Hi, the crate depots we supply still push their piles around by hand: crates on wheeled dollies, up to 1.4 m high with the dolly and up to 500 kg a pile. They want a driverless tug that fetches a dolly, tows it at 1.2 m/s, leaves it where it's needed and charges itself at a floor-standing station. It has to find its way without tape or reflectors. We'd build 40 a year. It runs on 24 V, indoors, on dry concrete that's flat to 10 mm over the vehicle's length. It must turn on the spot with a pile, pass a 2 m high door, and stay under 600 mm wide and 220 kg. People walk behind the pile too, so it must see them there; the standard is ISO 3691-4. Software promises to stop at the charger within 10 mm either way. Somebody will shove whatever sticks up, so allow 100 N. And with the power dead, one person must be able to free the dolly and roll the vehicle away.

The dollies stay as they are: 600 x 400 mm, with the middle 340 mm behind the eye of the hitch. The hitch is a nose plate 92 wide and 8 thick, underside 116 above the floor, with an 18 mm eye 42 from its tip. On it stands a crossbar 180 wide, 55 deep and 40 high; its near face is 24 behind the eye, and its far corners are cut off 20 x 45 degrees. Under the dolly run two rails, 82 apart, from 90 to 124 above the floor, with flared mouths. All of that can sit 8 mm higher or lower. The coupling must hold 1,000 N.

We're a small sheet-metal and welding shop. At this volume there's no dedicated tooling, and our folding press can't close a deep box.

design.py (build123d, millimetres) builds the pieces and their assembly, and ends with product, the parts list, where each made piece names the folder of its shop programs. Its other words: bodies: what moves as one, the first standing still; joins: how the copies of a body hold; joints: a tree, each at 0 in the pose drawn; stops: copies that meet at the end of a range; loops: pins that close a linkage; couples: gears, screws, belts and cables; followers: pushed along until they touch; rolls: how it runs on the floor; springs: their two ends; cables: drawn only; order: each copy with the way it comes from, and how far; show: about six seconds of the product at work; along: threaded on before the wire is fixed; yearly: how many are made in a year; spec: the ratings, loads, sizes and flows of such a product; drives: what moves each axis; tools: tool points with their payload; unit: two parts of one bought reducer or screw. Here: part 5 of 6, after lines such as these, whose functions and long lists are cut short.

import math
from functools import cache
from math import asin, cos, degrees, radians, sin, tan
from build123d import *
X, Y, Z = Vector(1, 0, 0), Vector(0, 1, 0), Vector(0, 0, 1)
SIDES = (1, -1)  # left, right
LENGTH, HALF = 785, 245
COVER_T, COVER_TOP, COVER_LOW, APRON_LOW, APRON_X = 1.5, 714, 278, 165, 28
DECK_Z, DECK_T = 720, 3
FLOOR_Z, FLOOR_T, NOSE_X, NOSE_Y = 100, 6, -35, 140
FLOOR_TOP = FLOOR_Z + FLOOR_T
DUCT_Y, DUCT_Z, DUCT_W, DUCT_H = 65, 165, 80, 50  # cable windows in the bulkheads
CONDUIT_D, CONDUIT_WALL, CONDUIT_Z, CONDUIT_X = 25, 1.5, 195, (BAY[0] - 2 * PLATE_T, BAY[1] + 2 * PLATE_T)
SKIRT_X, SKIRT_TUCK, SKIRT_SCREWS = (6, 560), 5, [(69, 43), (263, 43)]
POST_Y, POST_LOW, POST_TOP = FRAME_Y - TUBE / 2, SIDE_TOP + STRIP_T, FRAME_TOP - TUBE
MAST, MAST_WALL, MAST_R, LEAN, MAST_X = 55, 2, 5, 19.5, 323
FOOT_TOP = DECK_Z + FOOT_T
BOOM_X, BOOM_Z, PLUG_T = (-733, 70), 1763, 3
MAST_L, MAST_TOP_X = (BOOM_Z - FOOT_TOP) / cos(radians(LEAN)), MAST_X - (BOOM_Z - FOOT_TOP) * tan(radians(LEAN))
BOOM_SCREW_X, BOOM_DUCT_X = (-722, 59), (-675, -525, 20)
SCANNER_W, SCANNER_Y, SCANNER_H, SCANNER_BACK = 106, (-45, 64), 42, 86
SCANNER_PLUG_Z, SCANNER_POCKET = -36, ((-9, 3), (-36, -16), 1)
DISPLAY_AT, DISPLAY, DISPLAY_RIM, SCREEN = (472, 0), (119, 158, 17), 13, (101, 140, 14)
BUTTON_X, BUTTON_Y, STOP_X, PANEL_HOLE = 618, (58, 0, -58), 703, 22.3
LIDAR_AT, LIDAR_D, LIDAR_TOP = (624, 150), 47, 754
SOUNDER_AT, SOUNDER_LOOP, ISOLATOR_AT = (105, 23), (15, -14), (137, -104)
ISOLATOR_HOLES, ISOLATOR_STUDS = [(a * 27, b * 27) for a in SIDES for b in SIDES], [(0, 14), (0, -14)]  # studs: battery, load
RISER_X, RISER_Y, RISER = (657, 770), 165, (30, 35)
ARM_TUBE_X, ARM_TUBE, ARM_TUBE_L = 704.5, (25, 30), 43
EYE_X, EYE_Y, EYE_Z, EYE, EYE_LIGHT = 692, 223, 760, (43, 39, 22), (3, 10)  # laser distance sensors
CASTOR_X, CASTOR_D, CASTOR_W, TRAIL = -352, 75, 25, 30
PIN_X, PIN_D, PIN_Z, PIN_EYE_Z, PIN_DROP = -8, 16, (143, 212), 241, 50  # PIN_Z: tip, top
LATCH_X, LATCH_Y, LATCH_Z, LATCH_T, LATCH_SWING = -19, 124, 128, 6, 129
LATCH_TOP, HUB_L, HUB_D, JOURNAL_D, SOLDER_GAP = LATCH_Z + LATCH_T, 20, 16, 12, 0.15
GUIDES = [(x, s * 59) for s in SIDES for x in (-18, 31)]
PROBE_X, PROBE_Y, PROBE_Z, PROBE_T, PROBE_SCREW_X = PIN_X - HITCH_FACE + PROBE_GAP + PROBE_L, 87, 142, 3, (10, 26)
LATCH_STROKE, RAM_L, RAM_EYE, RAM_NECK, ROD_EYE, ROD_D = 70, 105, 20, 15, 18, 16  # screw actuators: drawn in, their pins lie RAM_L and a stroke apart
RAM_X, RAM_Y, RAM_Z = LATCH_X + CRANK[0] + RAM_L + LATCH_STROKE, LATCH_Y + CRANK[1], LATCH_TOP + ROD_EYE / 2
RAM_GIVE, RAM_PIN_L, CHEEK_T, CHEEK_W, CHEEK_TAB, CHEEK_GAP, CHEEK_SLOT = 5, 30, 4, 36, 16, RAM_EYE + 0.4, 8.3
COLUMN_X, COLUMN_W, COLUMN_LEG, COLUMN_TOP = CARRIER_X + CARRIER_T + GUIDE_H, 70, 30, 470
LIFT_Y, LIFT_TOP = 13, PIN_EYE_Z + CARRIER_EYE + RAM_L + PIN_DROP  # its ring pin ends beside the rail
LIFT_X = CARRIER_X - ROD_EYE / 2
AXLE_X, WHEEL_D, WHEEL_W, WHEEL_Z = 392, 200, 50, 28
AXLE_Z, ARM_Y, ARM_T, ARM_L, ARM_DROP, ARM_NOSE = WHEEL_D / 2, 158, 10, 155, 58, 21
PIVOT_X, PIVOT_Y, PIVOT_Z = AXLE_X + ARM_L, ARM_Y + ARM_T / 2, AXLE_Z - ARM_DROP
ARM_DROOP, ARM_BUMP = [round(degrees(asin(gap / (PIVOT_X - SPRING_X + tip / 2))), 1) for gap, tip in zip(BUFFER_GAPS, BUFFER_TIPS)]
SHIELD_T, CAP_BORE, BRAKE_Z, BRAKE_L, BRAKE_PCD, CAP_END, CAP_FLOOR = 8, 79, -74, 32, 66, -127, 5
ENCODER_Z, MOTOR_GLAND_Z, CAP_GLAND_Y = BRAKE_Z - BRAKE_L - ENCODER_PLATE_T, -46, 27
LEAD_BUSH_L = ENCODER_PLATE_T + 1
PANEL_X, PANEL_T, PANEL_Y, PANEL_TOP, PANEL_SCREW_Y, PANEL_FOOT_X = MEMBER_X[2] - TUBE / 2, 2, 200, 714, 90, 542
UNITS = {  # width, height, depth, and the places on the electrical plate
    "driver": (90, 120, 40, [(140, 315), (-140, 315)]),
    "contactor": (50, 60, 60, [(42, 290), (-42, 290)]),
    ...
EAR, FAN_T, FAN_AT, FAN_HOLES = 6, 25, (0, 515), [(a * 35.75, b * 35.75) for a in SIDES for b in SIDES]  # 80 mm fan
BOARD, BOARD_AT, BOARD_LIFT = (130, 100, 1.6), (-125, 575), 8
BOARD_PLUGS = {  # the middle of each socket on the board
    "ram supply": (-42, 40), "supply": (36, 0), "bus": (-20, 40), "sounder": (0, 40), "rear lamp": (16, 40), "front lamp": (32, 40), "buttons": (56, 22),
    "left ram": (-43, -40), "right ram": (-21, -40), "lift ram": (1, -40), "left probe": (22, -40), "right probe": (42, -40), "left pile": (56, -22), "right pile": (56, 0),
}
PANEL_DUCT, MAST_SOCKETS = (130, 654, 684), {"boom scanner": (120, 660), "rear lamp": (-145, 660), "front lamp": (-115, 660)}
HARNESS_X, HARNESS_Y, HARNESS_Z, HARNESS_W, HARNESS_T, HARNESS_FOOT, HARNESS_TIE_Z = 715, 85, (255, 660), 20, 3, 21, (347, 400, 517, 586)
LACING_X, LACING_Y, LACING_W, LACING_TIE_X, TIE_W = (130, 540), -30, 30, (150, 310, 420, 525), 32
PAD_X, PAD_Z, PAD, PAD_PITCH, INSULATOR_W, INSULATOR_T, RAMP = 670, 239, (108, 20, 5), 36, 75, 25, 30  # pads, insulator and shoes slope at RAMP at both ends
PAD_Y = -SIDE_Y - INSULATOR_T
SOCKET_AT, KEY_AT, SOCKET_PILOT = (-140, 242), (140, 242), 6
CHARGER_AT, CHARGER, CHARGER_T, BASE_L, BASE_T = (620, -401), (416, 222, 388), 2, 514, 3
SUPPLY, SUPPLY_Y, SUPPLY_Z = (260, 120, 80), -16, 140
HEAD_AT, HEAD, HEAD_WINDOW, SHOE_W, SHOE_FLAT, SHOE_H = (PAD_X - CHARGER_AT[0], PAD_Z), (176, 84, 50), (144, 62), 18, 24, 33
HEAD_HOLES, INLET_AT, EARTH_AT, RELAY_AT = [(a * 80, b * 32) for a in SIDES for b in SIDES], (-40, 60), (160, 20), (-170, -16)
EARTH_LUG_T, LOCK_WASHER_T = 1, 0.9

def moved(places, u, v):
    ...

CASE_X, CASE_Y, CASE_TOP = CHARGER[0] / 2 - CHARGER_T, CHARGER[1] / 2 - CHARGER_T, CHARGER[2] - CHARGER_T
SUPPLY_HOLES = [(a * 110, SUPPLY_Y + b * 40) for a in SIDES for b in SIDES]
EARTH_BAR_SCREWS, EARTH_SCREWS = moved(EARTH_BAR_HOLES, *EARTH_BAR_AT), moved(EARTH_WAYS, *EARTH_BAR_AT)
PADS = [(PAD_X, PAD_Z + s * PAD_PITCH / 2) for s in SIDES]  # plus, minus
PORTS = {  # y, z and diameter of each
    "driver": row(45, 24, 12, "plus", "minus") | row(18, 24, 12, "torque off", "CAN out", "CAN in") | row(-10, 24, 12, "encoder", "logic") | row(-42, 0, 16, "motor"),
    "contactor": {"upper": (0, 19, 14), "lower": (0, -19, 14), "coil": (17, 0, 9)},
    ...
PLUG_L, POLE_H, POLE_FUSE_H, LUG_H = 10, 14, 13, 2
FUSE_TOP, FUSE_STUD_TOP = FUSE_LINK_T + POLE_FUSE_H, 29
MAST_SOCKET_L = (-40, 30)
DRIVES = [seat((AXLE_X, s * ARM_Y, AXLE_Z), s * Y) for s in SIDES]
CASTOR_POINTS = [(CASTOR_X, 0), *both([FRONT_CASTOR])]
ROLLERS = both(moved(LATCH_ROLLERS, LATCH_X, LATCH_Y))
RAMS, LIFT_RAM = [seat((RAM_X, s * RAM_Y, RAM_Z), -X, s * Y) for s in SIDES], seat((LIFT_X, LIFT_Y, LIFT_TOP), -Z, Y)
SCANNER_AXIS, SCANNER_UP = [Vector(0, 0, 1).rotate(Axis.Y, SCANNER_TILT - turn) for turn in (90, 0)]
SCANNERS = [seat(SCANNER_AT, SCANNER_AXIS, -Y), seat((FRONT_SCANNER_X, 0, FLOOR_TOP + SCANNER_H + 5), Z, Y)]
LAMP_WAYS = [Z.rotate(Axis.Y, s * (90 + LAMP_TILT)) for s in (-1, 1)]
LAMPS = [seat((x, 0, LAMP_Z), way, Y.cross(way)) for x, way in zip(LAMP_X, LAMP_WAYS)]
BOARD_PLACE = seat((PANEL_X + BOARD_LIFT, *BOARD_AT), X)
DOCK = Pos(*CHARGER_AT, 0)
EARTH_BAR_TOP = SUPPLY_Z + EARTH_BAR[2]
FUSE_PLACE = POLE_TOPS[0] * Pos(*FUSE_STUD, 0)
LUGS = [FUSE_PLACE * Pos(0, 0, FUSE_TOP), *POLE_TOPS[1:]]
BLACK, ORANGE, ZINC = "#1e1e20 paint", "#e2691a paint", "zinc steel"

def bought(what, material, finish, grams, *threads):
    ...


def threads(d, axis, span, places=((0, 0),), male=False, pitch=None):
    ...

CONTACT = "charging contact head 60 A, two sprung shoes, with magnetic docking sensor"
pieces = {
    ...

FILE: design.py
    "Masthead grommet": bought("rubber grommet 25 x 22", "rubber", "black rubber", 2),
    "Mast grommet": bought("rubber grommet 30 x 27, 6 mm panel", "rubber", "black rubber", 3),
    "Crossbar sleeve": bought("spacer sleeve 15 x 8.4 x 24", "steel", ZINC, 23),
    "Charger supply": bought("battery charger 230 V to 24 V 20 A, 600 W, with fuse and fan", "aluminium", "aluminium", 3200, threads(4, "z", (0, 8), SUPPLY_HOLES)),
    "Contact head": bought(CONTACT, "PA6", "black plastic", 700, threads(4, "y", (0, -8), HEAD_HOLES)),
    "Contact shoe": bought(CONTACT, "copper", "copper", 250),
}

COPIES = {
    "Bulkhead": 2, "Frame nut": 8, "Rear cover nut": 2, "Skirt nut": 8, "Tray nut": 4, "Droop nut": 4, "Window trim": 2, "Conduit bush": 2, "Pivot lug": 4,
    "Spring seat": 4, "Shelf bracket": 2, "Shelf screw": 8, "Shelf nut": 8, "Tongue bolt": 3, "Tongue nut": 3, "Castor plate": 3, "Castor fork": 3, "Castor hub": 3,
    "Castor tyre": 3, "Castor screw": 12, "Castor nut": 12, "Swing arm": 2, "Arm boss": 2, "Pivot bush": 4, "Pivot sleeve": 4, "Pivot screw": 2, "Pivot nut": 2,
    "Spring": 2, "Bump buffer": 4, "Droop buffer": 2, "Droop plate": 2, "Droop screw": 4, "Motor housing": 2, "Stator": 2, "Rotor": 2, "Rotor shaft": 2,
    "Bearing inner ring": 4, "Bearing outer ring": 4, "Sun key": 2, "Brake key": 2, "Preload washer": 2, "End shield": 2, "Cap seal": 2, "Brake body": 2, "Brake disc": 2,
    "Encoder plate": 2, "Brake screw": 6, "Encoder reader": 2, "Encoder ring": 2, "Encoder screw": 4, "Brake cap": 2, "Cap screw": 8, "Motor gland": 2, "Cap gland": 2,
    "Reducer housing": 2, "Reducer sun": 2, "Reducer output": 2, "Reducer screw": 8, "Wheel centre": 2, "Wheel tyre": 2, "Wheel screw": 12, "Guide stud": 4,
    "Guide roller": 4, "Guide nut": 4, "Latch post": 2, "Latch post screw": 2, "Latch arm": 2, "Latch hub": 2, "Latch washer": 2, "Latch bolt": 2, "Latch stud": 4,
    "Latch roller": 4, "Latch nut": 4, "Ram housing": 2, "Ram rod": 2, "Ram pin": 2, "Latch release pin": 2, "Probe bracket": 2,
    "Probe screw": 4, "Probe": 2, "Probe cap": 2, "Probe nut": 2, "Guide rail screw": 3, "Carrier screw": 4, "Steady screw": 2, "Strap nut": 2, "Plate foot nut": 2,
    "Tray screw": 4, "Battery stop": 2, "Battery": 2, "Pole lug": 4, "Pole bolt": 4, "Pole boot": 3, "Strap screw": 2, "Plate foot screw": 2, "Plate top screw": 2,
    "Unit nut": 36, "Servo driver": 2, "Contactor": 2, "Unit screw": 28, "Fan screw": 4, "Standoff": 4, "Board screw": 4, "Harness rail": 2, "Harness rail screw": 4,
    "Rail tie": 8, "Mast socket": 3, "Mast socket nut": 3, "Insulator screw": 2, "Charging pad": 2, "Pad screw": 4, "Contact screw": 2, "Pad sleeve": 2, "Pad lug": 2,
    "Pad lock nut": 2, "Socket nut": 2, "Scanner": 2, "Scanner hood": 2, "Scanner plug": 2, "Front scanner screw": 4, "Foot strip": 2, "Corner post": 4, "Seam post": 2,
    "Top rail": 2, "Cross member": 2, "Bar tie": 4, "Deck nut": 11, "Seam nut": 12, "Front cover nut": 2, "Plate top nut": 2, "Lidar seat nut": 2, "Lidar seat screw": 2,
    "Frame bolt": 8, "Lidar screw": 4, "Deck screw": 13, "Rail post": 8, "Display screw": 4, "Button": 3, "Panel nut": 5, "Isolator screw": 4, "Riser": 2, "Riser arm": 2,
    "Riser plug": 4, "Arm plug": 2, "Riser screw": 4, "Riser nut": 4, "Riser grommet": 2, "Corner grommet": 2, "Sensor mount": 2, "Mount knob": 4, "Mount screw": 2,
    "Sensor shelf": 2, "Sensor shelf screw": 4, "Pile sensor": 2, "Sensor window": 2, "Sensor light": 2, "Sensor screw": 4, "Foot gusset": 2, "Foot screw": 4,
    "Boom cap": 2, "Front cap screw": 2, "Rear cap screw": 2, "Brace leg": 2, "Crossbar plug": 2, "Crossbar washer": 2, "Crossbar bolt": 2, "Crossbar sleeve": 2,
    "Stud washer": 2, "Stud nut": 2, "Clevis washer": 2, "Hanger": 2, "Hanger screw": 4, "Hanger nut": 4, "Boom scanner screw": 4, "Lamp bracket": 2,
    "Lamp bracket screw": 2, "Lamp bracket nut": 2, "Lamp": 2, "Lamp cap": 2, "Lamp bezel": 2, "Lamp lens": 2, "Lamp screw": 4, "Boom grommet": 3, "Rail screw": 8,
    "Seam screw": 12, "Rear cover screw": 2, "Front cover screw": 2, "Skirt": 2, "Skirt screw": 8, "Left charger post": 2, "Right charger post": 2, "Supply screw": 4,
    "Relay screw": 2, "Charger shelf nut": 6, "Earth stud": 4, "Earth lug": 10, "Earth nut": 4, "Hood screw": 14, "Batten screw": 2, "Back screw": 7, "Bumper": 4,
    "Face screw": 6, "Contact shoe": 2, "Head screw": 4, "Earth screw": 6, "Earth washer": 8, "Earth bar screw": 2, "Pivot shim": 4, "Encoder set screw": 2, "Crank bush": 2,
    "Ram cheek": 4, "Ram plunger": 2, "Latch spring": 2, "Plunger washer": 2, "Plunger screw": 2, "Ram pin nut": 2,
}


def each(*names):
    return [f"{name}-{k + 1}" for name in names for k in range(COPIES.get(name, 1))]


def share(k, *names, of=2):
    """The copies that belong to the k-th of several like groups."""
    return [f"{name}-{k * (n := COPIES[name] // of) + i + 1}" for name in names for i in range(COPIES[name] // of)]


def put(copies, way=Z, travel=40, **more):
    return {"put": each(copies) if isinstance(copies, str) and not copies.startswith("@") else [copies] if isinstance(copies, str) else copies, "from": list(way), "travel": travel, **more}


def flanked(name, travel=30, way=1):
    """Left and right copies, each from its own side."""
    return [put(share(k, name), s * way * Y, travel) for k, s in enumerate(SIDES)]


def singly(name, way=Z, travel=40):
    return [put([copy], way, travel) for copy in each(name)]


def group(name, *steps):
    return {"group": name, "steps": list(steps)}


def joined(how, first, *others):
    return [[first, other, how] for other in others]


def hinge(name, on, at, axis, **more):
    return {"name": name, "type": "hinge", "on": on, "moves": name, "at": list(at), "axis": list(axis), **more}


def slide(name, on, at, axis, stroke, **more):
    return hinge(name, on, at, axis, range=[0, stroke], **more) | {"type": "slide"}


HANDS = list(enumerate(zip(("left", "right"), SIDES)))
RUN = 600  # from the charger to the pile
CASTOR_NAMES = ("tongue castor", "left castor", "right castor")
CHARGER_COPIES = each(
    "Charger base", "Left charger post", "Right charger post", "Charger cleat", "Charger shelf", "Charger supply", "Supply screw", "Charger relay", "Relay screw", "Earth screw", "Shelf grommet", "Charger hood", "Charger end", "Hood screw", "Charger back", "Charger batten",
    "Batten screw", "Back screw", "Bumper", "Charger face", "Face screw", "Contact head", "Contact shoe", "Head screw", "Mains gland", "Gland nut", "Charger shelf nut", "Earth stud", "Earth lug", "Earth nut",
    "Earth bar", "Earth bar screw", "Earth washer", "Top screw",
)

bodies = {"chassis": ["Rear floor-1"], "axle": each("Spring seat")[:2] + each("Bump buffer")[:2] + each(
    "Swing arm", "Torsion tube", "Arm boss", "Pivot bush", "Motor housing", "Stator", "Bearing outer ring", "Preload washer", "End shield", "Cap seal", "Brake body", "Encoder plate",
    "Brake screw", "Encoder reader", "Encoder screw", "Brake cap", "Cap screw", "Motor gland", "Cap gland", "Reducer housing", "Reducer screw",
)}

joints, joins = [hinge("axle", "chassis", (PIVOT_X, PIVOT_Y, PIVOT_Z), Y, range=[-ARM_DROOP, ARM_BUMP])], []
for k, (hand, s) in HANDS:
    n, hub, ram_pin = k + 1, (AXLE_X, s * ARM_Y, AXLE_Z), (RAM_X, s * RAM_Y, RAM_Z)
    bodies[f"{hand} rotor"] = share(k, "Rotor shaft", "Rotor", "Bearing inner ring", "Sun key", "Brake key", "Brake disc", "Encoder ring", "Encoder set screw", "Reducer sun")
    bodies[f"{hand} wheel"] = share(k, "Reducer output", "Wheel centre", "Wheel tyre", "Wheel screw")
    bodies[f"{hand} latch"] = share(k, "Latch arm", "Latch hub", "Crank bush", "Latch stud", "Latch nut", "Latch release pin")
    bodies[f"{hand} plunger"] = share(k, "Ram plunger", "Plunger washer", "Plunger screw", "Ram pin", "Ram pin nut")  # the ram's eye lies on the plunger, and they give way together
    bodies[f"{hand} ram"], bodies[f"{hand} ram rod"] = [f"Ram housing-{n}"], [f"Ram rod-{n}"]
    joints += [
        hinge(f"{hand} wheel", "axle", hub, Y),
        hinge(f"{hand} rotor", "axle", hub, Y),
        hinge(f"{hand} latch", "chassis", (LATCH_X, s * LATCH_Y, LATCH_Z), s * Z, range=[0, LATCH_SWING]),
        slide(f"{hand} plunger", "chassis", ram_pin, X, RAM_GIVE),
        hinge(f"{hand} ram", f"{hand} plunger", ram_pin, s * Z),
        slide(f"{hand} ram rod", f"{hand} ram", ram_pin, -X, LATCH_STROKE),
    ]
    joins += joined("weld", f"Swing arm-{n}", "Torsion tube-1", f"Arm boss-{n}", f"Spring seat-{n}") + joined("press", f"Arm boss-{n}", *share(k, "Pivot bush"))
    joins += joined("glue", f"Motor housing-{n}", f"Stator-{n}") + joined("glue", f"Rotor shaft-{n}", f"Rotor-{n}")  # retaining compound; stator and rotor lie against shoulders
    joins += joined("press", f"Rotor shaft-{n}", *share(k, "Bearing inner ring"))
    joins += joined("solder", f"Latch arm-{n}", f"Latch hub-{n}", f"Crank bush-{n}")  # silver solder, by torch
    joins += joined("snap", f"Crank bush-{n}", f"Latch release pin-{n}")
    joins += joined("press", f"{hand.title()} chassis side-1", *share(k, "Frame nut", "Rear cover nut", "Skirt nut")) + joined("press", f"Bulkhead-{n}", *each("Tray nut")[k::2])
    joins += joined("crimp", f"Seam post-{n}", *share(k, "Seam nut")) + joined("crimp", f"Corner post-{n + 2}", f"Front cover nut-{n}")
    joins += joined("crimp", f"Top rail-{n}", f"Deck nut-{n + 1}", f"Deck nut-{n + 3}") + joined("crimp", f"Riser-{n}", *share(k, "Riser nut"))
    joins += joined("crimp", f"Cross member-{n}", f"Deck nut-{4 * k + 6}", f"Deck nut-{4 * k + 7}")
    joins += joined("weld", f"{hand.title()} chassis side-1", "Rear floor-1", "Front floor-1", *each("Bulkhead", "Front plate", "Brow", "Cradle"))
    joins += joined("weld", "Bulkhead-2", *share(k, "Pivot lug")) + joined("weld", "Bulkhead-1", f"Spring seat-{n + 2}", *share(k, "Ram cheek")) + joined("weld", f"Bulkhead-{n}", "Conduit-1")
    joins += joined("tie", f"Harness rail-{n}", *share(k, "Rail tie"))
    for beam in (f"Foot strip-{n}", f"Top rail-{n}"):
        joins += joined("weld", beam, f"Corner post-{n}", f"Corner post-{n + 2}", f"Seam post-{n}")
    joins += joined("weld", f"Top rail-{n}", *each("Rear member", "Mast member", "Cross member", "Carrying member"))
    joins += joined("weld", f"{hand.title()} corner plate-1", f"Riser-{n}", f"Riser arm-{n}") + joined("weld", f"Riser-{n}", f"Riser arm-{n}")
    joins += joined("press", f"Riser-{n}", f"Riser plug-{n}", f"Riser plug-{n + 2}") + joined("press", f"Riser arm-{n}", f"Arm plug-{n}")
    joins += joined("weld", f"Foot gusset-{n}", "Mast-1", "Mast foot-1") + joined("weld", f"Brace leg-{n}", "Crossbar-1", "Brace head-1", "Brace cap-1")
joins += joined("weld", "Rear floor-1", "Bulkhead-1", "Lift column-1", "Hitch stop-1", "Cradle-1") + joined("weld", "Front floor-1", "Bulkhead-2", "Front plate-1")
joins += joined("weld", "Mast plate-1", "Mast member-1", "Cross member-1") + joined("weld", "Deck-1", *each("Rail post"))
joins += joined("weld", "Lacing bar-1", "Mast member-1", "Cross member-1") + joined("tie", "Lacing bar-1", *each("Bar tie")) + joined("snap", "Pin carrier-1", "Lift release pin-1")
joins += joined("press", "Fuse link-1", "Fuse boot-1") + joined("press", "Isolator-1", "Isolator boot-1") + joined("press", "Battery-1", "Pole boot-1") + joined("press", "Battery-2", "Pole boot-2", "Pole boot-3")
joins += joined("crimp", "Mast member-1", "Deck nut-1") + joined("crimp", "Carrying member-1", "Deck nut-8", "Deck nut-9", *each("Plate top nut", "Lidar seat nut"))
joins += joined("crimp", "Boom-1", *each("Hanger nut", "Lamp bracket nut")) + joined("press", "Bulkhead-1", *each("Droop nut")) + joined("press", "Conduit-1", *each("Conduit bush"))
joins += joined("press", "Battery tray-1", *each("Strap nut", "Plate foot nut")) + joined("press", "Electrical plate-1", *each("Unit nut", "Standoff")) + joined("press", "Charger shelf-1", *each("Charger shelf nut"))
joins += [[stud, f"Charger {sheet}-1", "weld"] for sheet, stud in zip(("base", "hood", "face", "back"), each("Earth stud"))]  # by capacitor discharge
joins += joined("glue", "Battery strap-1", "Battery pad-1") + joined("glue", "Deck-1", "Display gasket-1")  # self-adhesive foam
joins += joined("weld", "Mast-1", "Mast foot-1", "Boom-1", "Head gusset-1", "Mast lug-1") + joined("weld", "Boom-1", "Head gusset-1")
joins += joined("weld", "Tongue-1", "Tongue tip-1") + joined("weld", "Pin carrier-1", "Carrier nose-1") + joined("weld", "Visor-1", *each("Hanger"))
joins += joined("weld", "Battery tray-1", *each("Battery stop")) + joined("weld", "Rear cover-1", "Rear cover side-1") + joined("weld", "Charger hood-1", "Charger end-1")
joins += joined("press", "Crossbar-1", *each("Crossbar plug"))
joins += joined("weld", "Charger base-1", *each("Left charger post", "Right charger post", "Charger cleat")) + joined("glue", "Charger back-1", *share(0, "Bumper")) + joined("glue", "Charger face-1", *share(1, "Bumper"))

bodies["charger"] = CHARGER_COPIES  # anchored to the floor: it is the vehicle that leaves it
joints.append(slide("charger", "chassis", (*CHARGER_AT, PAD_Z), X, RUN, loose=True))
bodies["lock pin"] = each(  # the rod end's ball lets the pin tilt within its steady
    "Guide carriage", "Pin carrier", "Carrier nose", "Carrier screw", "Rod end", "Rod end ball", "Rod end screw", "Lock pin", "Lock pin nut", "Pin steady", "Steady screw", "Lift release pin",
)
bodies["lift ram"], bodies["lift ram rod"] = each("Lift ram housing"), each("Lift ram rod")
joints += [
    slide("lock pin", "chassis", (COLUMN_X - 8, 0, PIN_EYE_Z), -Z, PIN_DROP),
    hinge("lift ram", "chassis", LIFT_RAM.position, X),
    slide("lift ram rod", "lift ram", LIFT_RAM.position, -Z, PIN_DROP),
]
for k, (name, (x, y)) in enumerate(zip(CASTOR_NAMES, CASTOR_POINTS)):
    bodies[name], bodies[f"{name} wheel"] = share(k, "Castor fork", of=3), share(k, "Castor hub", "Castor tyre", of=3)
    joints += [hinge(name, "chassis", (x, y, FLOOR_Z), Z), hinge(f"{name} wheel", name, (x + (TRAIL if x < 0 else -TRAIL), y, CASTOR_D / 2), Y)]
for k, (guide, roller) in enumerate(zip(GUIDES, ROLLERS)):
    bodies[f"guide roller {k + 1}"], bodies[f"latch roller {k + 1}"] = [f"Guide roller-{k + 1}"], [f"Latch roller-{k + 1}"]
    joints += [hinge(f"guide roller {k + 1}", "chassis", (*guide, FLOOR_TOP), Z), hinge(f"latch roller {k + 1}", "left latch" if k < 2 else "right latch", (*roller, LATCH_TOP), Z)]


def motor_steps(k, hand, s):
    """One wheel motor with its brake and encoder, built on the bench."""
    out, mine = s * Y, lambda *names: share(k, *names)
    front, back = [[f"Bearing inner ring-{2 * k + i}", f"Bearing outer ring-{2 * k + i}"] for i in (1, 2)]
    return [
        group(f"{hand} rotor", put(mine("Rotor shaft")), put(mine("Rotor"), -out, 100), put(front, out, 45), put(back, -out, 70), put(mine("Sun key", "Brake key"), X, 35)),
        group(
            f"{hand} motor", put(mine("Motor housing")), put(mine("Stator"), -out, 50), put(f"@{hand} rotor", -out, 90), put(mine("Preload washer"), -out, 65), put(mine("End shield"), -out, 70),
            put(mine("Cap seal"), -out, 55), put(mine("Brake body", "Brake disc"), -out, 50), put(mine("Encoder plate"), -out, 20), put(mine("Brake screw"), -out, 55),
            put(mine("Encoder ring"), -out, 20), put(mine("Encoder set screw"), X, 40), put(mine("Encoder reader"), -out, 20), put(mine("Encoder screw"), -out, 20), put(mine("Brake cap"), -out, 60), put(mine("Cap screw"), -out, 80),
            put(mine("Motor gland"), X, 20), put(mine("Cap gland"), -out, 20),
        ),
    ]


def arm_steps(k, s):
    """One swing arm, welded to its end of the torsion tube."""
    return [put(share(k, "Swing arm"), s * Y), put(share(k, "Arm boss"), s * Y, 45), put([f"Spring seat-{k + 1}"], -X, 20)]


def drive_steps(k, hand, s):
    """One end of the axle. Its motor is lowered between the arms, then pushed out to its flange."""
    out, mine = s * Y, lambda *names: share(k, *names)
    return [
        *[put([copy], way, 40) for name in ("Pivot bush", "Pivot sleeve") for copy, way in zip(mine(name), (out, -out))],
        {"put": [f"@{hand} motor"], "path": [list(-out * 21), [0, 0, 140]]}, put(mine("Reducer housing", "Reducer sun", "Reducer output"), out, 45), put(mine("Reducer screw"), out, 80),
        put([f"Bump buffer-{k + 1}"], Z, 110), put(mine("Spring"), Z, 110),
    ]


def corner_steps(k, hand, s):
    n, mine = k + 1, lambda *names: share(k, *names)
    return [
        group(f"{hand} mount", put(mine("Sensor mount")), *[put([knob], way * Y, 20) for knob, way in zip(mine("Mount knob"), SIDES)], put(mine("Sensor shelf"), -Z, 20), put(mine("Sensor shelf screw"), -Z, 20), put(mine("Pile sensor", "Sensor window", "Sensor light"), -Z, 20), put(mine("Sensor screw"), Z, 35)),
        group(
            f"{hand} corner", put(mine("Riser")), put(mine("Riser arm")), put([f"{hand.title()} corner plate-1"], s * Y, 20), put(mine("Riser nut"), -Z, 20), put([f"Riser plug-{n}"], -X, 40), put([f"Riser plug-{n + 2}"], X, 20),
            put(mine("Riser grommet"), -Z, 20), put(mine("Corner grommet"), s * Y, 20), put(mine("Arm plug"), -s * Y, 20), put(f"@{hand} mount", -X, 100), put(mine("Mount screw"), X, 70),
        ),
    ]


def earthed(k, way):
    """An earth stud with its lug and nut."""
    return [put([f"{name}-{k + 1}"], way, 20) for name in ("Earth stud", "Earth lug", "Earth nut")]


# Screws and buffers without a lock nut go in with medium threadlocker
order = [
    # Chassis weldment
    group("rear bulkhead", put(["Bulkhead-1"]), put(each("Tray nut")[::2], -Z, 20), put("Droop nut", Z, 20), put("Ram cheek", -X, 40)),
    group("front bulkhead", put(["Bulkhead-2"]), put(each("Tray nut")[1::2], -Z, 20), put("Pivot lug", -X, 20)),
    *[group(f"{hand} side", put(f"{hand.title()} chassis side"), put(share(k, "Frame nut"), -Z, 20), put(share(k, "Rear cover nut"), X, 20), put(share(k, "Skirt nut"), -s * Y, 20)) for k, (hand, s) in HANDS],
    put("Rear floor"), put(each("Lift column", "Hitch stop")), put("Cradle", -Z), put("@rear bulkhead", X, 50), put(each("Spring seat")[2:], X, 20), put("@left side", Y, 60),
    put("@front bulkhead", -Y, 500), put("Front floor", -Y, 500), put("@right side", -Y, 60), put("Conduit", X, 570), put(each("Front plate", "Brow"), X, 20),
    put("Window trim", -X, 20), *[{"put": [bush], "path": [[-s * 45, 0, 0], [0, 0, 120]]} for bush, s in zip(each("Conduit bush"), SIDES)],
    # Wheel drives and suspension
    put(each("Bump buffer")[2:], -Z, 200),
    *[step for k, (hand, _) in HANDS for step in (
        group(f"{hand} plunger", put(share(k, "Ram plunger")), put(share(k, "Latch spring"), X, 50)), {"put": [f"@{hand} plunger"], "path": [[-65, 0, 0], [0, 0, 170]]},
    )],
    put("Plunger washer", X, 20), put("Plunger screw", X, 30),
    *[step for k, (hand, s) in HANDS for step in motor_steps(k, hand, s)],
    group("axle", put("Torsion tube"), *[step for k, s in enumerate(SIDES) for step in arm_steps(k, s)], *[step for k, (hand, s) in HANDS for step in drive_steps(k, hand, s)]),
    put("@axle", -Z, 220), put("Pivot shim", -Z, 40),  # it is shimmed and pinned while it hangs on slack springs, then jacked up for its droop stops
    *flanked("Pivot screw", 150), *flanked("Pivot nut", 20, -1),
    *[put(share(k, "Wheel centre", "Wheel tyre"), s * Y, 80) for k, s in enumerate(SIDES)], *flanked("Wheel screw", 50),  # through the arches in the sides
    *[step for k in range(2) for step in (group(f"droop stop {k + 1}", put(share(k, "Droop plate")), put(share(k, "Droop buffer"))), put(f"@droop stop {k + 1}", -Z, 90))],
    put("Droop screw", -Z, 70),
    # Tongue, castors and coupling
    put("Shelf bracket", -X, 60), put("Shelf screw", -X, 60), put("Shelf nut", X, 20),
    group("tongue", put("Tongue"), put("Tongue tip")), put("@tongue", -X, 220), put("Tongue bolt", Z, 380), put("Tongue nut", -Z, 110),
    *[put(share(k, "Castor plate", "Castor fork", "Castor hub", "Castor tyre", of=3), -Z, 110) for k in range(3)], put("Castor screw", Z, 210), put("Castor nut", -Z, 110),
    *[put(share(k, "Guide stud", "Guide roller", of=4), Z, 210) for k in range(4)], put("Guide nut", -Z, 110),
    put("Probe bracket", Z, 200), put("Probe screw", Z, 200), *[put(share(k, "Probe", "Probe cap"), -X, 70) for k in range(2)], put("Probe nut", X, 42),
    put("Latch post", Z, 200), put("Latch post screw", -Z, 110),
    *[step for k, (hand, _) in HANDS for step in (
        group(f"{hand} latch", put(share(k, "Latch arm")), put(share(k, "Latch hub")), put(share(k, "Crank bush"), -Z, 20), *[put(share(2 * k + i, "Latch stud", "Latch roller", of=4)) for i in range(2)], put(share(k, "Latch nut"), -Z, 20)),
        put(f"@{hand} latch", Z, 180),
    )],
    put("Latch washer"), put("Latch bolt"),
    *[{"put": share(k, "Ram housing", "Ram rod"), "path": [[0, s * 28, 0], [0, 0, 170]]} for k, s in enumerate(SIDES)], put("Ram pin", Z, 180), put("Ram pin nut", -Z, 120), put("Latch release pin", Z, 180),
    put("Ram post", -X, 30), put("Ram post screw", X, 50),
    put("Guide rail", -X, 150), put("Guide rail screw", -X, 150), put("Guide carriage", Z, 60),
    group("rod end", put(each("Rod end", "Rod end ball")), put("Lock pin nut", -Z, 25)),
    group("lock pin", put("Lock pin"), put("Pin steady", Z, 60), put("@rod end")),
    group("carrier", put("Pin carrier"), put("Carrier nose", -X, 20), put("@lock pin", -X, 60), put("Rod end screw", -X), put("Steady screw", -Z, 20)),
    put("@carrier", -X, 120), put("Carrier screw", -X, 120),
    put(each("Lift ram housing", "Lift ram rod"), -X, 100), put(each("Lift ram pin", "Lift release pin"), -X, 100),
    # Electrics
    put(share(1, "Scanner", "Scanner hood", "Scanner plug"), Z, 200), put("Front scanner screw", -Z, 110), put(each("Charging socket", "Brake release switch"), X, 55), put("Socket nut", -X, 50),
    group("pads", put("Insulator"), put("Charging pad", -Y, 20), put(each("Pad screw", "Contact screw"), -Y, 60), put(each("Pad sleeve", "Docking magnet"), Y, 50), put("Pad lug", Y, 20), put("Pad lock nut", Y, 20)),
    put("@pads", -Y, 30), {"put": each("Insulator screw"), "path": [[0, 55, 0], [0, 0, 80]]},
    group("tray", put("Battery tray"), put("Battery stop"), put(each("Strap nut", "Plate foot nut"), -Z, 20)), put("@tray", Z, 260), put("Tray screw", Z, 80),
    group(
        "electrical plate", put("Electrical plate"), put(each("Unit nut", "Standoff", "Duct trim"), -X, 20), put("Mast socket", X, 50), put("Mast socket nut", -X, 50),
        put(each("Servo driver", "Contactor", "Precharge relay", "Main fuse", "Traction block", "Terminal block", "Charge block", "Brake junction", "Safety controller", "Converter", "Computer", "Network switch", "Fan"), X, 20),
        put("Fan guard", X, 100), put(each("Unit screw", "Fan screw"), X, 120), put("Coupling board", X, 110), put("Board screw", X, 110),
        put("Harness rail", X, 120), put("Harness rail screw", X, 170), {"put": each("Rail tie"), "in_place": "tied"},
    ),
    put("@electrical plate", Z, 250), put("Plate foot screw", Z, 500),
    # Upper frame and deck
    group("lidar", put("Lidar seat"), put("Lidar"), put("Lidar screw", -Z, 20)),
    group(
        "upper frame", put(["Top rail-1"]), put(each("Rear member", "Mast member", "Cross member", "Carrying member")), put(["Top rail-2"], -Y), put("Mast plate"), put("Lacing bar", -Z),
        put(each("Corner post", "Seam post"), -Z), put("Foot strip", -Z), put(each("Deck nut", "Mast grommet"), Z, 20), *flanked("Seam nut", 20), put("Front cover nut", X, 20),
        put("Plate top nut", -X, 20), put("Lidar seat nut", -Z, 20), put("@lidar", -Z, 80), put("Lidar seat screw", -Z, 30),
    ),
    put("@upper frame", Z, 440), *[{"put": share(k, "Frame bolt"), "path": [[0, 0, 30], [0, s * 40, 0]]} for k, s in enumerate(SIDES)], put("Plate top screw", -X, 30),
    {"put": each("Bar tie"), "in_place": "tied"},
    *[step for k, (hand, s) in HANDS for step in corner_steps(k, hand, s)],
    group(
        "deck", put("Deck"), put("Rail post"), put("Display gasket"), put("Display"), put("Display frame"), put("Display screw", -Z),
        *[put([f"Button-{k + 1}", f"{name} lens-1"], Z, 60) for k, name in enumerate(("Reset", "Halt", "Start"))],
        put(each("Stop button", "Stop collar", "Stop head"), Z, 60), put("Sounder", Z, 80), put("Panel nut", -Z, 60), put("Isolator", Z, 110), put("Isolator screw", -Z, 70), put("Isolator boot", -Z),
        put("@left corner"), put("@right corner"), put("Riser screw", -Z, 70),
    ),
    put("@deck", Z, 120), put("Deck screw"),
    # Mast, boom and brace
    group(
        "mast", put("Mast foot"), put("Mast"), put("Boom"), put(each("Foot gusset", "Mast lug"), -X), put("Head gusset", Y, 50),
        {"put": each("Masthead grommet"), "path": [[0, 0, 15], [150, 0, 0]]}, put(each("Boom grommet", "Lamp bracket nut"), -Z, 20), *flanked("Hanger nut", 20),
        put(["Boom cap-1"], -X), put(["Boom cap-2"], X), *flanked("Front cap screw"), *flanked("Rear cap screw"),
    ),
    put("@mast", Z, 110), put("Foot screw", Z, 30), {"put": each("Foot bolt"), "path": [[0, 0, -55], [0, 300, 0]]}, put("Foot nut", Z, 15),
    group(
        "brace", put("Crossbar"), put("Brace leg"), put("Brace cap"), put("Brace head", -X), *flanked("Crossbar sleeve", 40), *flanked("Crossbar plug"),
        put(["Stud washer-1"], -Z, 30), put("Clevis screw", -Z, 50), put(["Stud washer-2"], Z, 110), *singly("Stud nut", Z, 110), put("Clevis", Z, 110),
    ),
    put("@brace", -X, 80), put("Crossbar washer"), put("Crossbar bolt", Z, 55), *flanked("Clevis washer"), put("Clevis bolt", -Y, 50), put("Clevis nut", Y),
    group("boom scanner", put("Visor"), put("Hanger", SCANNER_UP), put(share(0, "Scanner", "Scanner hood", "Scanner plug"), -SCANNER_UP, 120), put("Boom scanner screw", SCANNER_UP, 30)),
    put("@boom scanner", -Z, 80), *flanked("Hanger screw"), put("Lamp bracket", -Z, 20), put("Lamp bracket screw", -Z, 80),
    *[put(share(k, "Lamp", "Lamp cap", "Lamp bezel", "Lamp lens"), way, 70) for k, way in enumerate(LAMP_WAYS)], *flanked("Lamp screw"),
    # Batteries: in from the sides, behind the seam posts
    *[{"put": share(k, "Battery"), "path": [[0, 0, 75], [-70, 0, 0], [0, s * 300, 0]]} for k, s in enumerate(SIDES)],
    group("strap", put("Battery strap"), put("Battery pad", -Z, 230)), {"put": ["@strap"], "path": [[0, 0, 235], [0, 460, 0]]}, put("Strap screw", Z, 250),
    put(each("Fuse link", "Fuse insulator", "Fuse stud")), put("Pole fuse"), put("Pole lug"), put(each("Fuse nut", "Pole bolt")), put(each("Fuse boot", "Pole boot")),
    # Covers
    group("rear cover", put("Rear cover"), put("Rear cover side", Y, 50)), put("@rear cover", -X, 520), put("Front cover", X, 340), put("Rail screw", Z, 50), *flanked("Seam screw", 20), put("Rear cover screw", -X), put("Front cover screw", X),
    *[{"put": share(k, "Skirt"), "path": [[0, 0, -SKIRT_TUCK - 2], [0, s * 40, 0]]} for k, s in enumerate(SIDES)], *flanked("Skirt screw", 20),
    # Charger
    group(
        "shelf", put("Charger shelf"), *[put([f"Charger shelf nut-{k + 1}"], way, 15) for k, way in enumerate((-X, X, -Z, -Z, -Z, -Z))],
        put(each("Charger supply", "Charger relay")), put("Relay screw"), put("Supply screw", -Z, 30), put("Shelf grommet", Z, 90),
        put("Earth bar", Z, 90), put(each("Earth lug")[4:], Z, 90), put("Earth washer", Z, 90), put(each("Earth screw", "Earth bar screw"), Z, 90),
    ),
    group("hood", put("Charger hood"), put("Charger end", X, 20), *earthed(1, -Z)),
    group("charger back", put("Charger back"), *earthed(3, Y), put("Charger batten", Y, 20), put("Batten screw", -Y, 20), put(share(0, "Bumper"), -Y, 20)),
    group("charger face", put("Charger face"), *earthed(2, -Y), put(each("Contact head", "Contact shoe"), -Y, 60), put("Head screw", Y, 60), put(share(1, "Bumper"), Y, 20)),
    group(
        "charger", put("Charger base"), put(each("Left charger post", "Right charger post", "Charger cleat")), *earthed(0, Z), put("@shelf", Z, 400), put("@hood", Z, 400),
        *[put(share(k, "Hood screw"), s * X, 30) for k, s in enumerate(SIDES)], put("Mains gland", X, 30), {"put": each("Gland nut"), "path": [[-60, 0, 0], [0, -120, 0]]},
        put("@charger face", Y, 70), put("Face screw", Y, 60), put("@charger back", -Y, 30), put("Back screw", -Y, 30), put("Top screw", Z, 20),
    ),
    put("@charger", -Y, 60),
]


# Cables

RED, BLUE, GREY, YELLOW, GREEN, AMBER, DARK, EARTH = "red plastic", "blue plastic", "grey plastic", "yellow plastic", "green plastic", "orange plastic", "black rubber", "#9acd32 plastic"
DUCT_LEVEL, LACING_LEVEL, RAM_SOCKET_H = sum(PANEL_DUCT[1:]) / 2, POST_TOP - HARNESS_T - 6, 9
BEND, LACE, RAIL_ENDS = 3.5, 7, (300, 610)  # a bend's radius in diameters; the pitch of the leads on a harness rail, and where they leave it


def cable(d, finish, *corners, body="chassis", to=None, last=0):
    """Straight runs between the corners, bent at each; its last points lie on the body named in to."""
    points = [Vector(c) for c in corners]
    ways = [(b - a).normalized() for a, b in zip(points, points[1:])]
    stations = [(points[0], ways[0])]
    for point, before, after in zip(points[1:], ways, ways[1:]):
        lead = BEND * d * tan(radians(before.get_angle(after)) / 2)
        stations += [(point - before * lead, before), (point + after * lead, after)]
    stations.append((points[-1], ways[-1]))
    owners = [body] * (len(stations) - last) + [to] * last
    return {"d": d, "finish": finish, "through": [[owner, [round(v, 2) for v in p], [round(v, 3) for v in way]] for owner, (p, way) in zip(owners, stations)]}


def port(kind, name, unit=0):
    (y, z), (u, v, _) = UNITS[kind][3][unit], PORTS[kind][name]
    return Vector(PANEL_X + UNITS[kind][2] + PLUG_L, y + u, z + v)


def plug(name):
    return (BOARD_PLACE * Pos(*BOARD_PLUGS[name], BOARD[2] + RAM_SOCKET_H * (name.endswith("ram") or name.endswith("supply")))).position


def mast_plug(name, end=1):
    return Vector(PANEL_X + MAST_SOCKET_L[end], *MAST_SOCKETS[name])


def out(start, lane):
    """From a plug straight out to a lane in front of the electrical plate."""
    return [start, (lane, start.Y, start.Z)]


def jumper(d, finish, start, end, clear=0):
    """A short lead from plug to plug, which bears itself; it passes in front of what stands out as far as clear."""
    lane = max(start.X + (BEND + 0.5) * d, end.X + (BEND + 0.5) * d, clear)
    return cable(d, finish, *out(start, lane), *out(end, lane)[::-1])


def laced(s, slot, d, finish, start, end, *onward, **more):
    """From a plug to its slot on the left or right harness rail, and along that: to another plug, or to the height end and from there onward."""
    x, y = HARNESS_X - LACE * (slot // 4 + 0.6), s * HARNESS_Y + LACE * (slot % 4 - 1.5)

    def reach(p):
        return [p, (x, p.Y, p.Z) if abs(p.Y - y) > 2 * BEND * d else p + X * 2 * d, (x, y, p.Z)]

    return cable(d, finish, *reach(start), *([(x, y, end), *onward] if onward else reach(end)[::-1]), **more)


def aft(slot, x):
    """Back through the duct in the electrical plate and along the lacing bar, as far as x."""
    y, z = LACING_Y + 10 * (slot % 3 - 1), LACING_LEVEL - 8 * (slot // 3)
    return [(HARNESS_X - 10, y, z), (x, y, z)]


def up_the_mast(name, y, x):
    """From its socket through the deck, along the mast's middle and into the boom, as far as the grommet at x."""
    start, slope, middle = mast_plug(name, 0), tan(radians(LEAN)), BOOM_Z + MAST / 2 + 4
    foot = Vector(MAST_X + (FOOT_TOP - start.Z) * slope - 3, y, start.Z)
    return [start, start - X * 30, foot + X * 50, foot, (MAST_TOP_X - (middle - BOOM_Z) * slope + 3, y, middle), (x, 0, middle)]


def under(x, y, z):
    """Up to a socket that points down from the deck."""
    return [(x, y, z - 30), (x, y, z)]


def through_the_conduit(y, z):
    return [(x, y, CONDUIT_Z + z) for x in (CONDUIT_X[1] + 55, CONDUIT_X[0] - 22)]


def drive_cables(k, hand, s):
    arm, drive, side, (low, _) = "axle", DRIVES[k], DUCT_Y + 28, RAIL_ENDS
    motor, brake = (drive * Pos(38, 0, MOTOR_GLAND_Z)).position, (drive * Pos(0, CAP_GLAND_Y, BRAKE_Z - BRAKE_L - LEAD_BUSH_L)).position
    encoder = [(drive * Pos(0, y, ENCODER_Z - z)).position for y, z in ((CAP_GLAND_Y, 14), (CAP_GLAND_Y, 5), (18, 5))]
    ram, probe = Vector(RAM_X - RAM_NECK, s * (RAM_Y - 46), RAM_Z), Vector(PROBE_X + 40, s * PROBE_Y, PROBE_Z)
    eye = Vector(ARM_TUBE_X, s * (EYE_Y - EYE[1] / 2), EYE_Z + EYE[2] / 2)
    to_the_brake = [(660, s * 45, 235), (625, s * 55, DUCT_Z - 8), (510, s * 55, DUCT_Z - 8), (465, -s * 18, brake.Z), (AXLE_X, -s * 18, brake.Z), brake]
    return [
        jumper(6, RED, port("traction", f"{hand} driver"), port("driver", "plus", k)),
        jumper(6, BLUE, port("terminals", f"{hand} driver"), port("driver", "minus", k), 642),
        cable(9.5, AMBER, *out(port("driver", "motor", k), 650), (650, s * side, DUCT_Z + 10), (505, s * side, DUCT_Z + 10), (505, motor.Y, motor.Z), motor, to=arm, last=2),
        laced(s, 12, 4.5, GREEN, port("junction", f"{hand} drive"), low, *to_the_brake, to=arm, last=3),
        cable(2, GREEN, *encoder, body=arm),
        laced(s, 13, 4, GREEN, port("junction", f"{hand} driver"), port("driver", "encoder", k)),
        laced(s, 14, 4.5, DARK, plug(f"{hand} ram"), low, *through_the_conduit(s * 3.5, 3), (ram.X + 25, ram.Y, ram.Z), ram, to=f"{hand} ram", last=2),
        laced(s, 15, 3.5, GREY, plug(f"{hand} probe"), low, *through_the_conduit(s * 3, -3), (120, s * 60, probe.Z + 10), (70, s * 60, probe.Z + 10), (probe.X + 14, probe.Y, probe.Z), probe),
        cable(3.5, GREY, *out(plug(f"{hand} pile"), eye.X), (eye.X, s * RISER_Y, 640), (eye.X, s * RISER_Y, eye.Z), eye),
    ]


def lamp_cables(k, name, y):
    back, x = (LAMPS[k] * Pos(0, 0, -34)).position, BOOM_DUCT_X[2 * k]
    return [jumper(3.5, DARK, plug(name), mast_plug(name)), cable(3.5, DARK, *up_the_mast(name, y, x), (x, 0, back.Z + abs(x - back.X)), back)]


PLUS = FUSE_PLACE.position + Z * FUSE_STUD_TOP
LINK_MINUS, LINK_PLUS, MINUS = [lug.position + Z * (LUG_H + 5.3) for lug in LUGS[1:]]
BATTERY_STUD, LOAD_STUD = [Vector(*p, DECK_Z - 60) for p in moved(ISOLATOR_STUDS[::-1], *ISOLATOR_AT)]
BOOM_PLUG, FRONT_PLUG = [(scanner * Pos(0, SCANNER_BACK + 32, SCANNER_PLUG_Z)).position for scanner in SCANNERS]
PAD_PLUS, PAD_MINUS = [Vector(x, PAD_Y - PAD[2] + 50, z) for x, z in PADS]
SOCKET, KEY = Vector(LENGTH - COVER_T - 30, *SOCKET_AT), Vector(LENGTH - COVER_T - 45, *KEY_AT)
LIDAR_PLUG = Vector(LIDAR_AT[0] + 44, LIDAR_AT[1], POST_TOP + 14)
RELAY = {name: Vector(RELAY_AT[0] + u, RELAY_AT[1] + v, SUPPLY_Z + UNITS["relay"][2] + PLUG_L) for name, (u, v, _) in PORTS["relay"].items()}
LOW, HIGH = RAIL_ENDS


def in_charger(d, finish, *corners):
    return cable(d, finish, *[DOCK.position + c for c in corners], body="charger")


def earth_wire(way, z, *onward):
    """Up from its own screw on the earth bar, as far as z, and onward."""
    return in_charger(3, EARTH, (*EARTH_SCREWS[way], EARTH_BAR_TOP + EARTH_LUG_T + LOCK_WASHER_T + 4), (*EARTH_SCREWS[way], z), *onward)


def from_the_supply(y, z):
    return [(-SUPPLY[0] / 2, y, z), (RELAY["in"].X, y, z)]


def to_the_head(x, z):
    return [(x, CASE_Y - HEAD[2] / 2, z), (HEAD_AT[0] - HEAD[0] / 2, CASE_Y - HEAD[2] / 2, z)]


# Rail               Source                                            V    A
# Battery            two 12 V blocks, pole fuse, isolator, main fuse   24   80    to the distribution block, 16 mm2
# Traction           distribution block, two contactors in series      24   50    (120 for 2 s) to the traction block and both servo drivers, 10 mm2 each
# Rams               fused outlet of the traction block                24   6.4   to the H-bridges of the coupling board, and to nothing else: a stop cuts all five drives
# Coupling logic     fused outlet of the distribution block            24   1     to the coupling board's controller, sensors, lamps and sounder
# Control            converter, from a fused outlet                    24   6     to the safety controller, the computer, the network switch and the drivers' logic
# Charge             pads or socket, a diode each, charging fuse       29   20    to the isolator's battery stud, 16 mm2: switched off, the vehicle charges and stays dead
# Brake release      fused outlet of the charge block                  24   1.6   through the key switch to both brakes, also with the isolator off or from the charging lead
#
# Device                       Driver or input                                 Cable
# Wheel motors, 25 A, 60 peak  servo drivers                                   orange, 3 x 2.5 mm2 with Hall leads, through the bulkhead's window and the motor gland
# Brakes, 0.8 A                safety controller's brake outputs, or the key   green, by the junction, through the window and the cap gland
# Encoders                     speed monitor, which feeds them, and drivers    green, in the brakes' cables; the junction splits them
# Drivers' torque off, speed   safety controller                               yellow; the Hall speed is the second channel. Commands come by CAN from the computer, grey
# Contactors, precharge relay  safety controller, one output each              yellow; the first contactor closes, the relay fills the drivers for 0.3 s, the second closes
# Stop button, reset button    safety controller, two channels                 yellow; a stop brakes, drops both contactors and lets the brakes close
# Key switch's break contact   safety controller, by the junction              yellow; while the brakes are released by key, the contactors stay open
# Socket's break contact       safety controller                               yellow; while a charging lead is plugged in, the contactors stay open and the brakes closed
# Boom and front scanners      safety controller, supply and two channels      black, by a mast socket, up the mast and along the boom; down to the front floor
# Latch rams, 3.2 A at most    H-bridges of the coupling board                 black, through the conduit
# Lift ram, 2.7 A at most      H-bridge of the coupling board                  black, along the lacing bar; it runs only while the latch rams rest
# The rams' end switches       one input of the coupling board for each ram    in the same cables; the vehicle tows only when all three report closed
# Dolly probes, pile sensors   inputs of the coupling board                    grey, through the conduit; up the risers
# Floor spots, sounder         switched outputs of the coupling board          black, by the mast sockets and up the mast; along the lacing bar
# Start and halt buttons       inputs of the coupling board                    grey
# Lidar                        network switch, with its supply                 green
# Display, fan, board's bus    computer                                        grey
# Charger's plus shoe          charger relay, 230 V 3 A at the supply          red; the docking sensor's grey lead closes the relay only at the vehicle's magnet
# Charger's case               protective earth, from the bar on its shelf     green and yellow, each on a way of its own: mains, supply, and a stud on base, hood, face and back
cables = [
    cable(8, RED, LINK_MINUS, LINK_MINUS + Z * 45, LINK_PLUS + Z * 45, LINK_PLUS),
    cable(8, RED, PLUS, PLUS + Z * 80, (BATTERY_STUD.X - 4.5, BATTERY_STUD.Y, PLUS.Z + 80), BATTERY_STUD - X * 4.5),
    laced(-1, 0, 8, RED, port("charge", "battery"), HIGH, *aft(0, 270), (215, BATTERY_STUD.Y, 610), (BATTERY_STUD.X + 4.5, BATTERY_STUD.Y, 610), BATTERY_STUD + X * 4.5),
    laced(-1, 1, 8, RED, port("fuse", "battery"), HIGH, *aft(1, 265), (210, LOAD_STUD.Y, 610), (LOAD_STUD.X, LOAD_STUD.Y, 610), LOAD_STUD),
    laced(-1, 2, 8, BLUE, port("terminals", "battery"), HIGH, *aft(2, MINUS.X), MINUS + Z * 90, MINUS),
    jumper(8, RED, port("fuse", "load"), port("terminals", "fuse")),
    jumper(8, RED, port("terminals", "contactor"), port("contactor", "upper")),
    jumper(8, RED, port("contactor", "lower"), port("contactor", "lower", 1)),
    jumper(8, RED, port("contactor", "upper", 1), port("traction", "in")),
    jumper(3, RED, port("contactor", "lower", 1), port("precharge", "in")),
    jumper(3, RED, port("precharge", "out"), port("contactor", "upper", 1)),
    laced(-1, 8, 4, RED, port("traction", "rams"), plug("ram supply") - Y * 2.5),
    laced(-1, 9, 4, BLUE, port("terminals", "rams"), plug("ram supply") + Y * 2.5),
    laced(-1, 10, 5, DARK, port("terminals", "board"), plug("supply")),
    jumper(5, DARK, port("terminals", "converter"), port("converter", "in")),

    laced(-1, 4, 6, RED, port("charge", "pad"), LOW, PAD_PLUS + Y * 45, PAD_PLUS),
    laced(-1, 5, 6, BLUE, port("terminals", "pad"), LOW + 20, (PAD_MINUS.X, -150, 275), PAD_MINUS + Y * 45, PAD_MINUS),
    laced(-1, 6, 5, RED, port("charge", "socket"), LOW, SOCKET + (-40, 4, 0), SOCKET + Y * 4),
    laced(-1, 7, 5, BLUE, port("terminals", "socket"), LOW + 10, SOCKET + (-40, -4, 0), SOCKET - Y * 4),
    laced(-1, 0, 4, YELLOW, port("safety", "charging plug"), LOW, SOCKET + (-40, 0, SOCKET_PILOT), SOCKET + Z * SOCKET_PILOT),
    jumper(3, RED, port("charge", "junction"), port("junction", "feed")),
    jumper(3, BLUE, port("terminals", "junction"), port("junction", "minus"), 626),
    laced(1, 11, 4, YELLOW, port("junction", "key"), LOW, KEY - X * 35, KEY),
    jumper(4, YELLOW, port("junction", "safety"), port("safety", "junction")),
    jumper(4, DARK, port("converter", "safety"), port("safety", "supply")),
    laced(1, 9, 4, DARK, port("converter", "computer"), port("computer", "supply")),
    laced(-1, 11, 4, DARK, port("converter", "switch"), port("switch", "supply")),
    laced(1, 10, 4, DARK, port("converter", "left driver"), port("driver", "logic")),
    jumper(4, DARK, port("converter", "right driver"), port("driver", "logic", 1), 654),
    jumper(4, YELLOW, port("safety", "left driver"), port("driver", "torque off")),
    laced(-1, 3, 4, YELLOW, port("safety", "right driver"), port("driver", "torque off", 1)),
    *[laced(1, 6 + k, 4, YELLOW, port("safety", f"contactor {k + 1}"), port("contactor", "coil", k)) for k in range(2)],
    laced(1, 5, 3, YELLOW, port("safety", "precharge"), port("precharge", "coil")),
    laced(1, 8, 4, GREY, port("computer", "CAN"), port("driver", "CAN in")),
    jumper(4, GREY, port("driver", "CAN out"), port("driver", "CAN in", 1), 678),
    jumper(4, GREY, port("computer", "bus"), plug("bus"), 660),
    jumper(4, GREEN, port("computer", "network"), port("switch", "computer"), 650),
    laced(1, 3, 4, GREEN, port("safety", "network"), port("switch", "safety")),
    jumper(4, GREY, port("computer", "fan"), Vector(PANEL_X + FAN_T - 2, *FAN_AT)),
    cable(4, GREEN, *out(port("switch", "lidar"), 690), (690, LIDAR_PLUG.Y, 640), (690, LIDAR_PLUG.Y, LIDAR_PLUG.Z), LIDAR_PLUG),
    cable(5, GREY, *out(port("computer", "display"), 645), (645, 30, DUCT_LEVEL), (DISPLAY_AT[0] + 50, 30, DUCT_LEVEL), (*DISPLAY_AT, DUCT_LEVEL), (*DISPLAY_AT, DECK_Z - 14)),
    laced(1, 0, 4, YELLOW, port("safety", "stop"), HIGH, *under(STOP_X, 0, DECK_Z - 47)),
    laced(1, 1, 4, YELLOW, port("safety", "reset"), HIGH, *under(BUTTON_X, BUTTON_Y[0], DECK_Z - 40)),
    *[cable(4, GREY, *out(plug("buttons"), BUTTON_X), *under(BUTTON_X, y, DECK_Z - 40)) for y in BUTTON_Y[1:]],
    laced(1, 2, 5, DARK, port("safety", "boom scanner"), HIGH, mast_plug("boom scanner") + X * 100, mast_plug("boom scanner")),
    cable(5, DARK, *up_the_mast("boom scanner", 0, BOOM_DUCT_X[1]), (BOOM_DUCT_X[1], 0, BOOM_Z - 10), BOOM_PLUG + SCANNER_UP * 10, BOOM_PLUG),
    laced(1, 4, 5, DARK, port("safety", "front scanner"), LOW, (650, 25, 230), (590, 18, 165), (590, 0, FRONT_PLUG.Z), FRONT_PLUG),
    *lamp_cables(0, "rear lamp", -7),
    *lamp_cables(1, "front lamp", 7),
    cable(3.5, DARK, *out(plug("sounder"), HARNESS_X - 10), (HARNESS_X - 10, -62, 635), *aft(5, LACING_X[0]), (SOUNDER_AT[0], 0, 655), *under(*SOUNDER_AT, DECK_Z - 30)),
    laced(-1, 4, 4.5, DARK, plug("lift ram"), HIGH, *aft(4, LIFT_X), (LIFT_X, LIFT_Y - 45, LIFT_TOP + 40), (LIFT_X, LIFT_Y - 45, LIFT_TOP - RAM_NECK), to="lift ram", last=1),
    *[lead for k, (hand, s) in HANDS for lead in drive_cables(k, hand, s)],
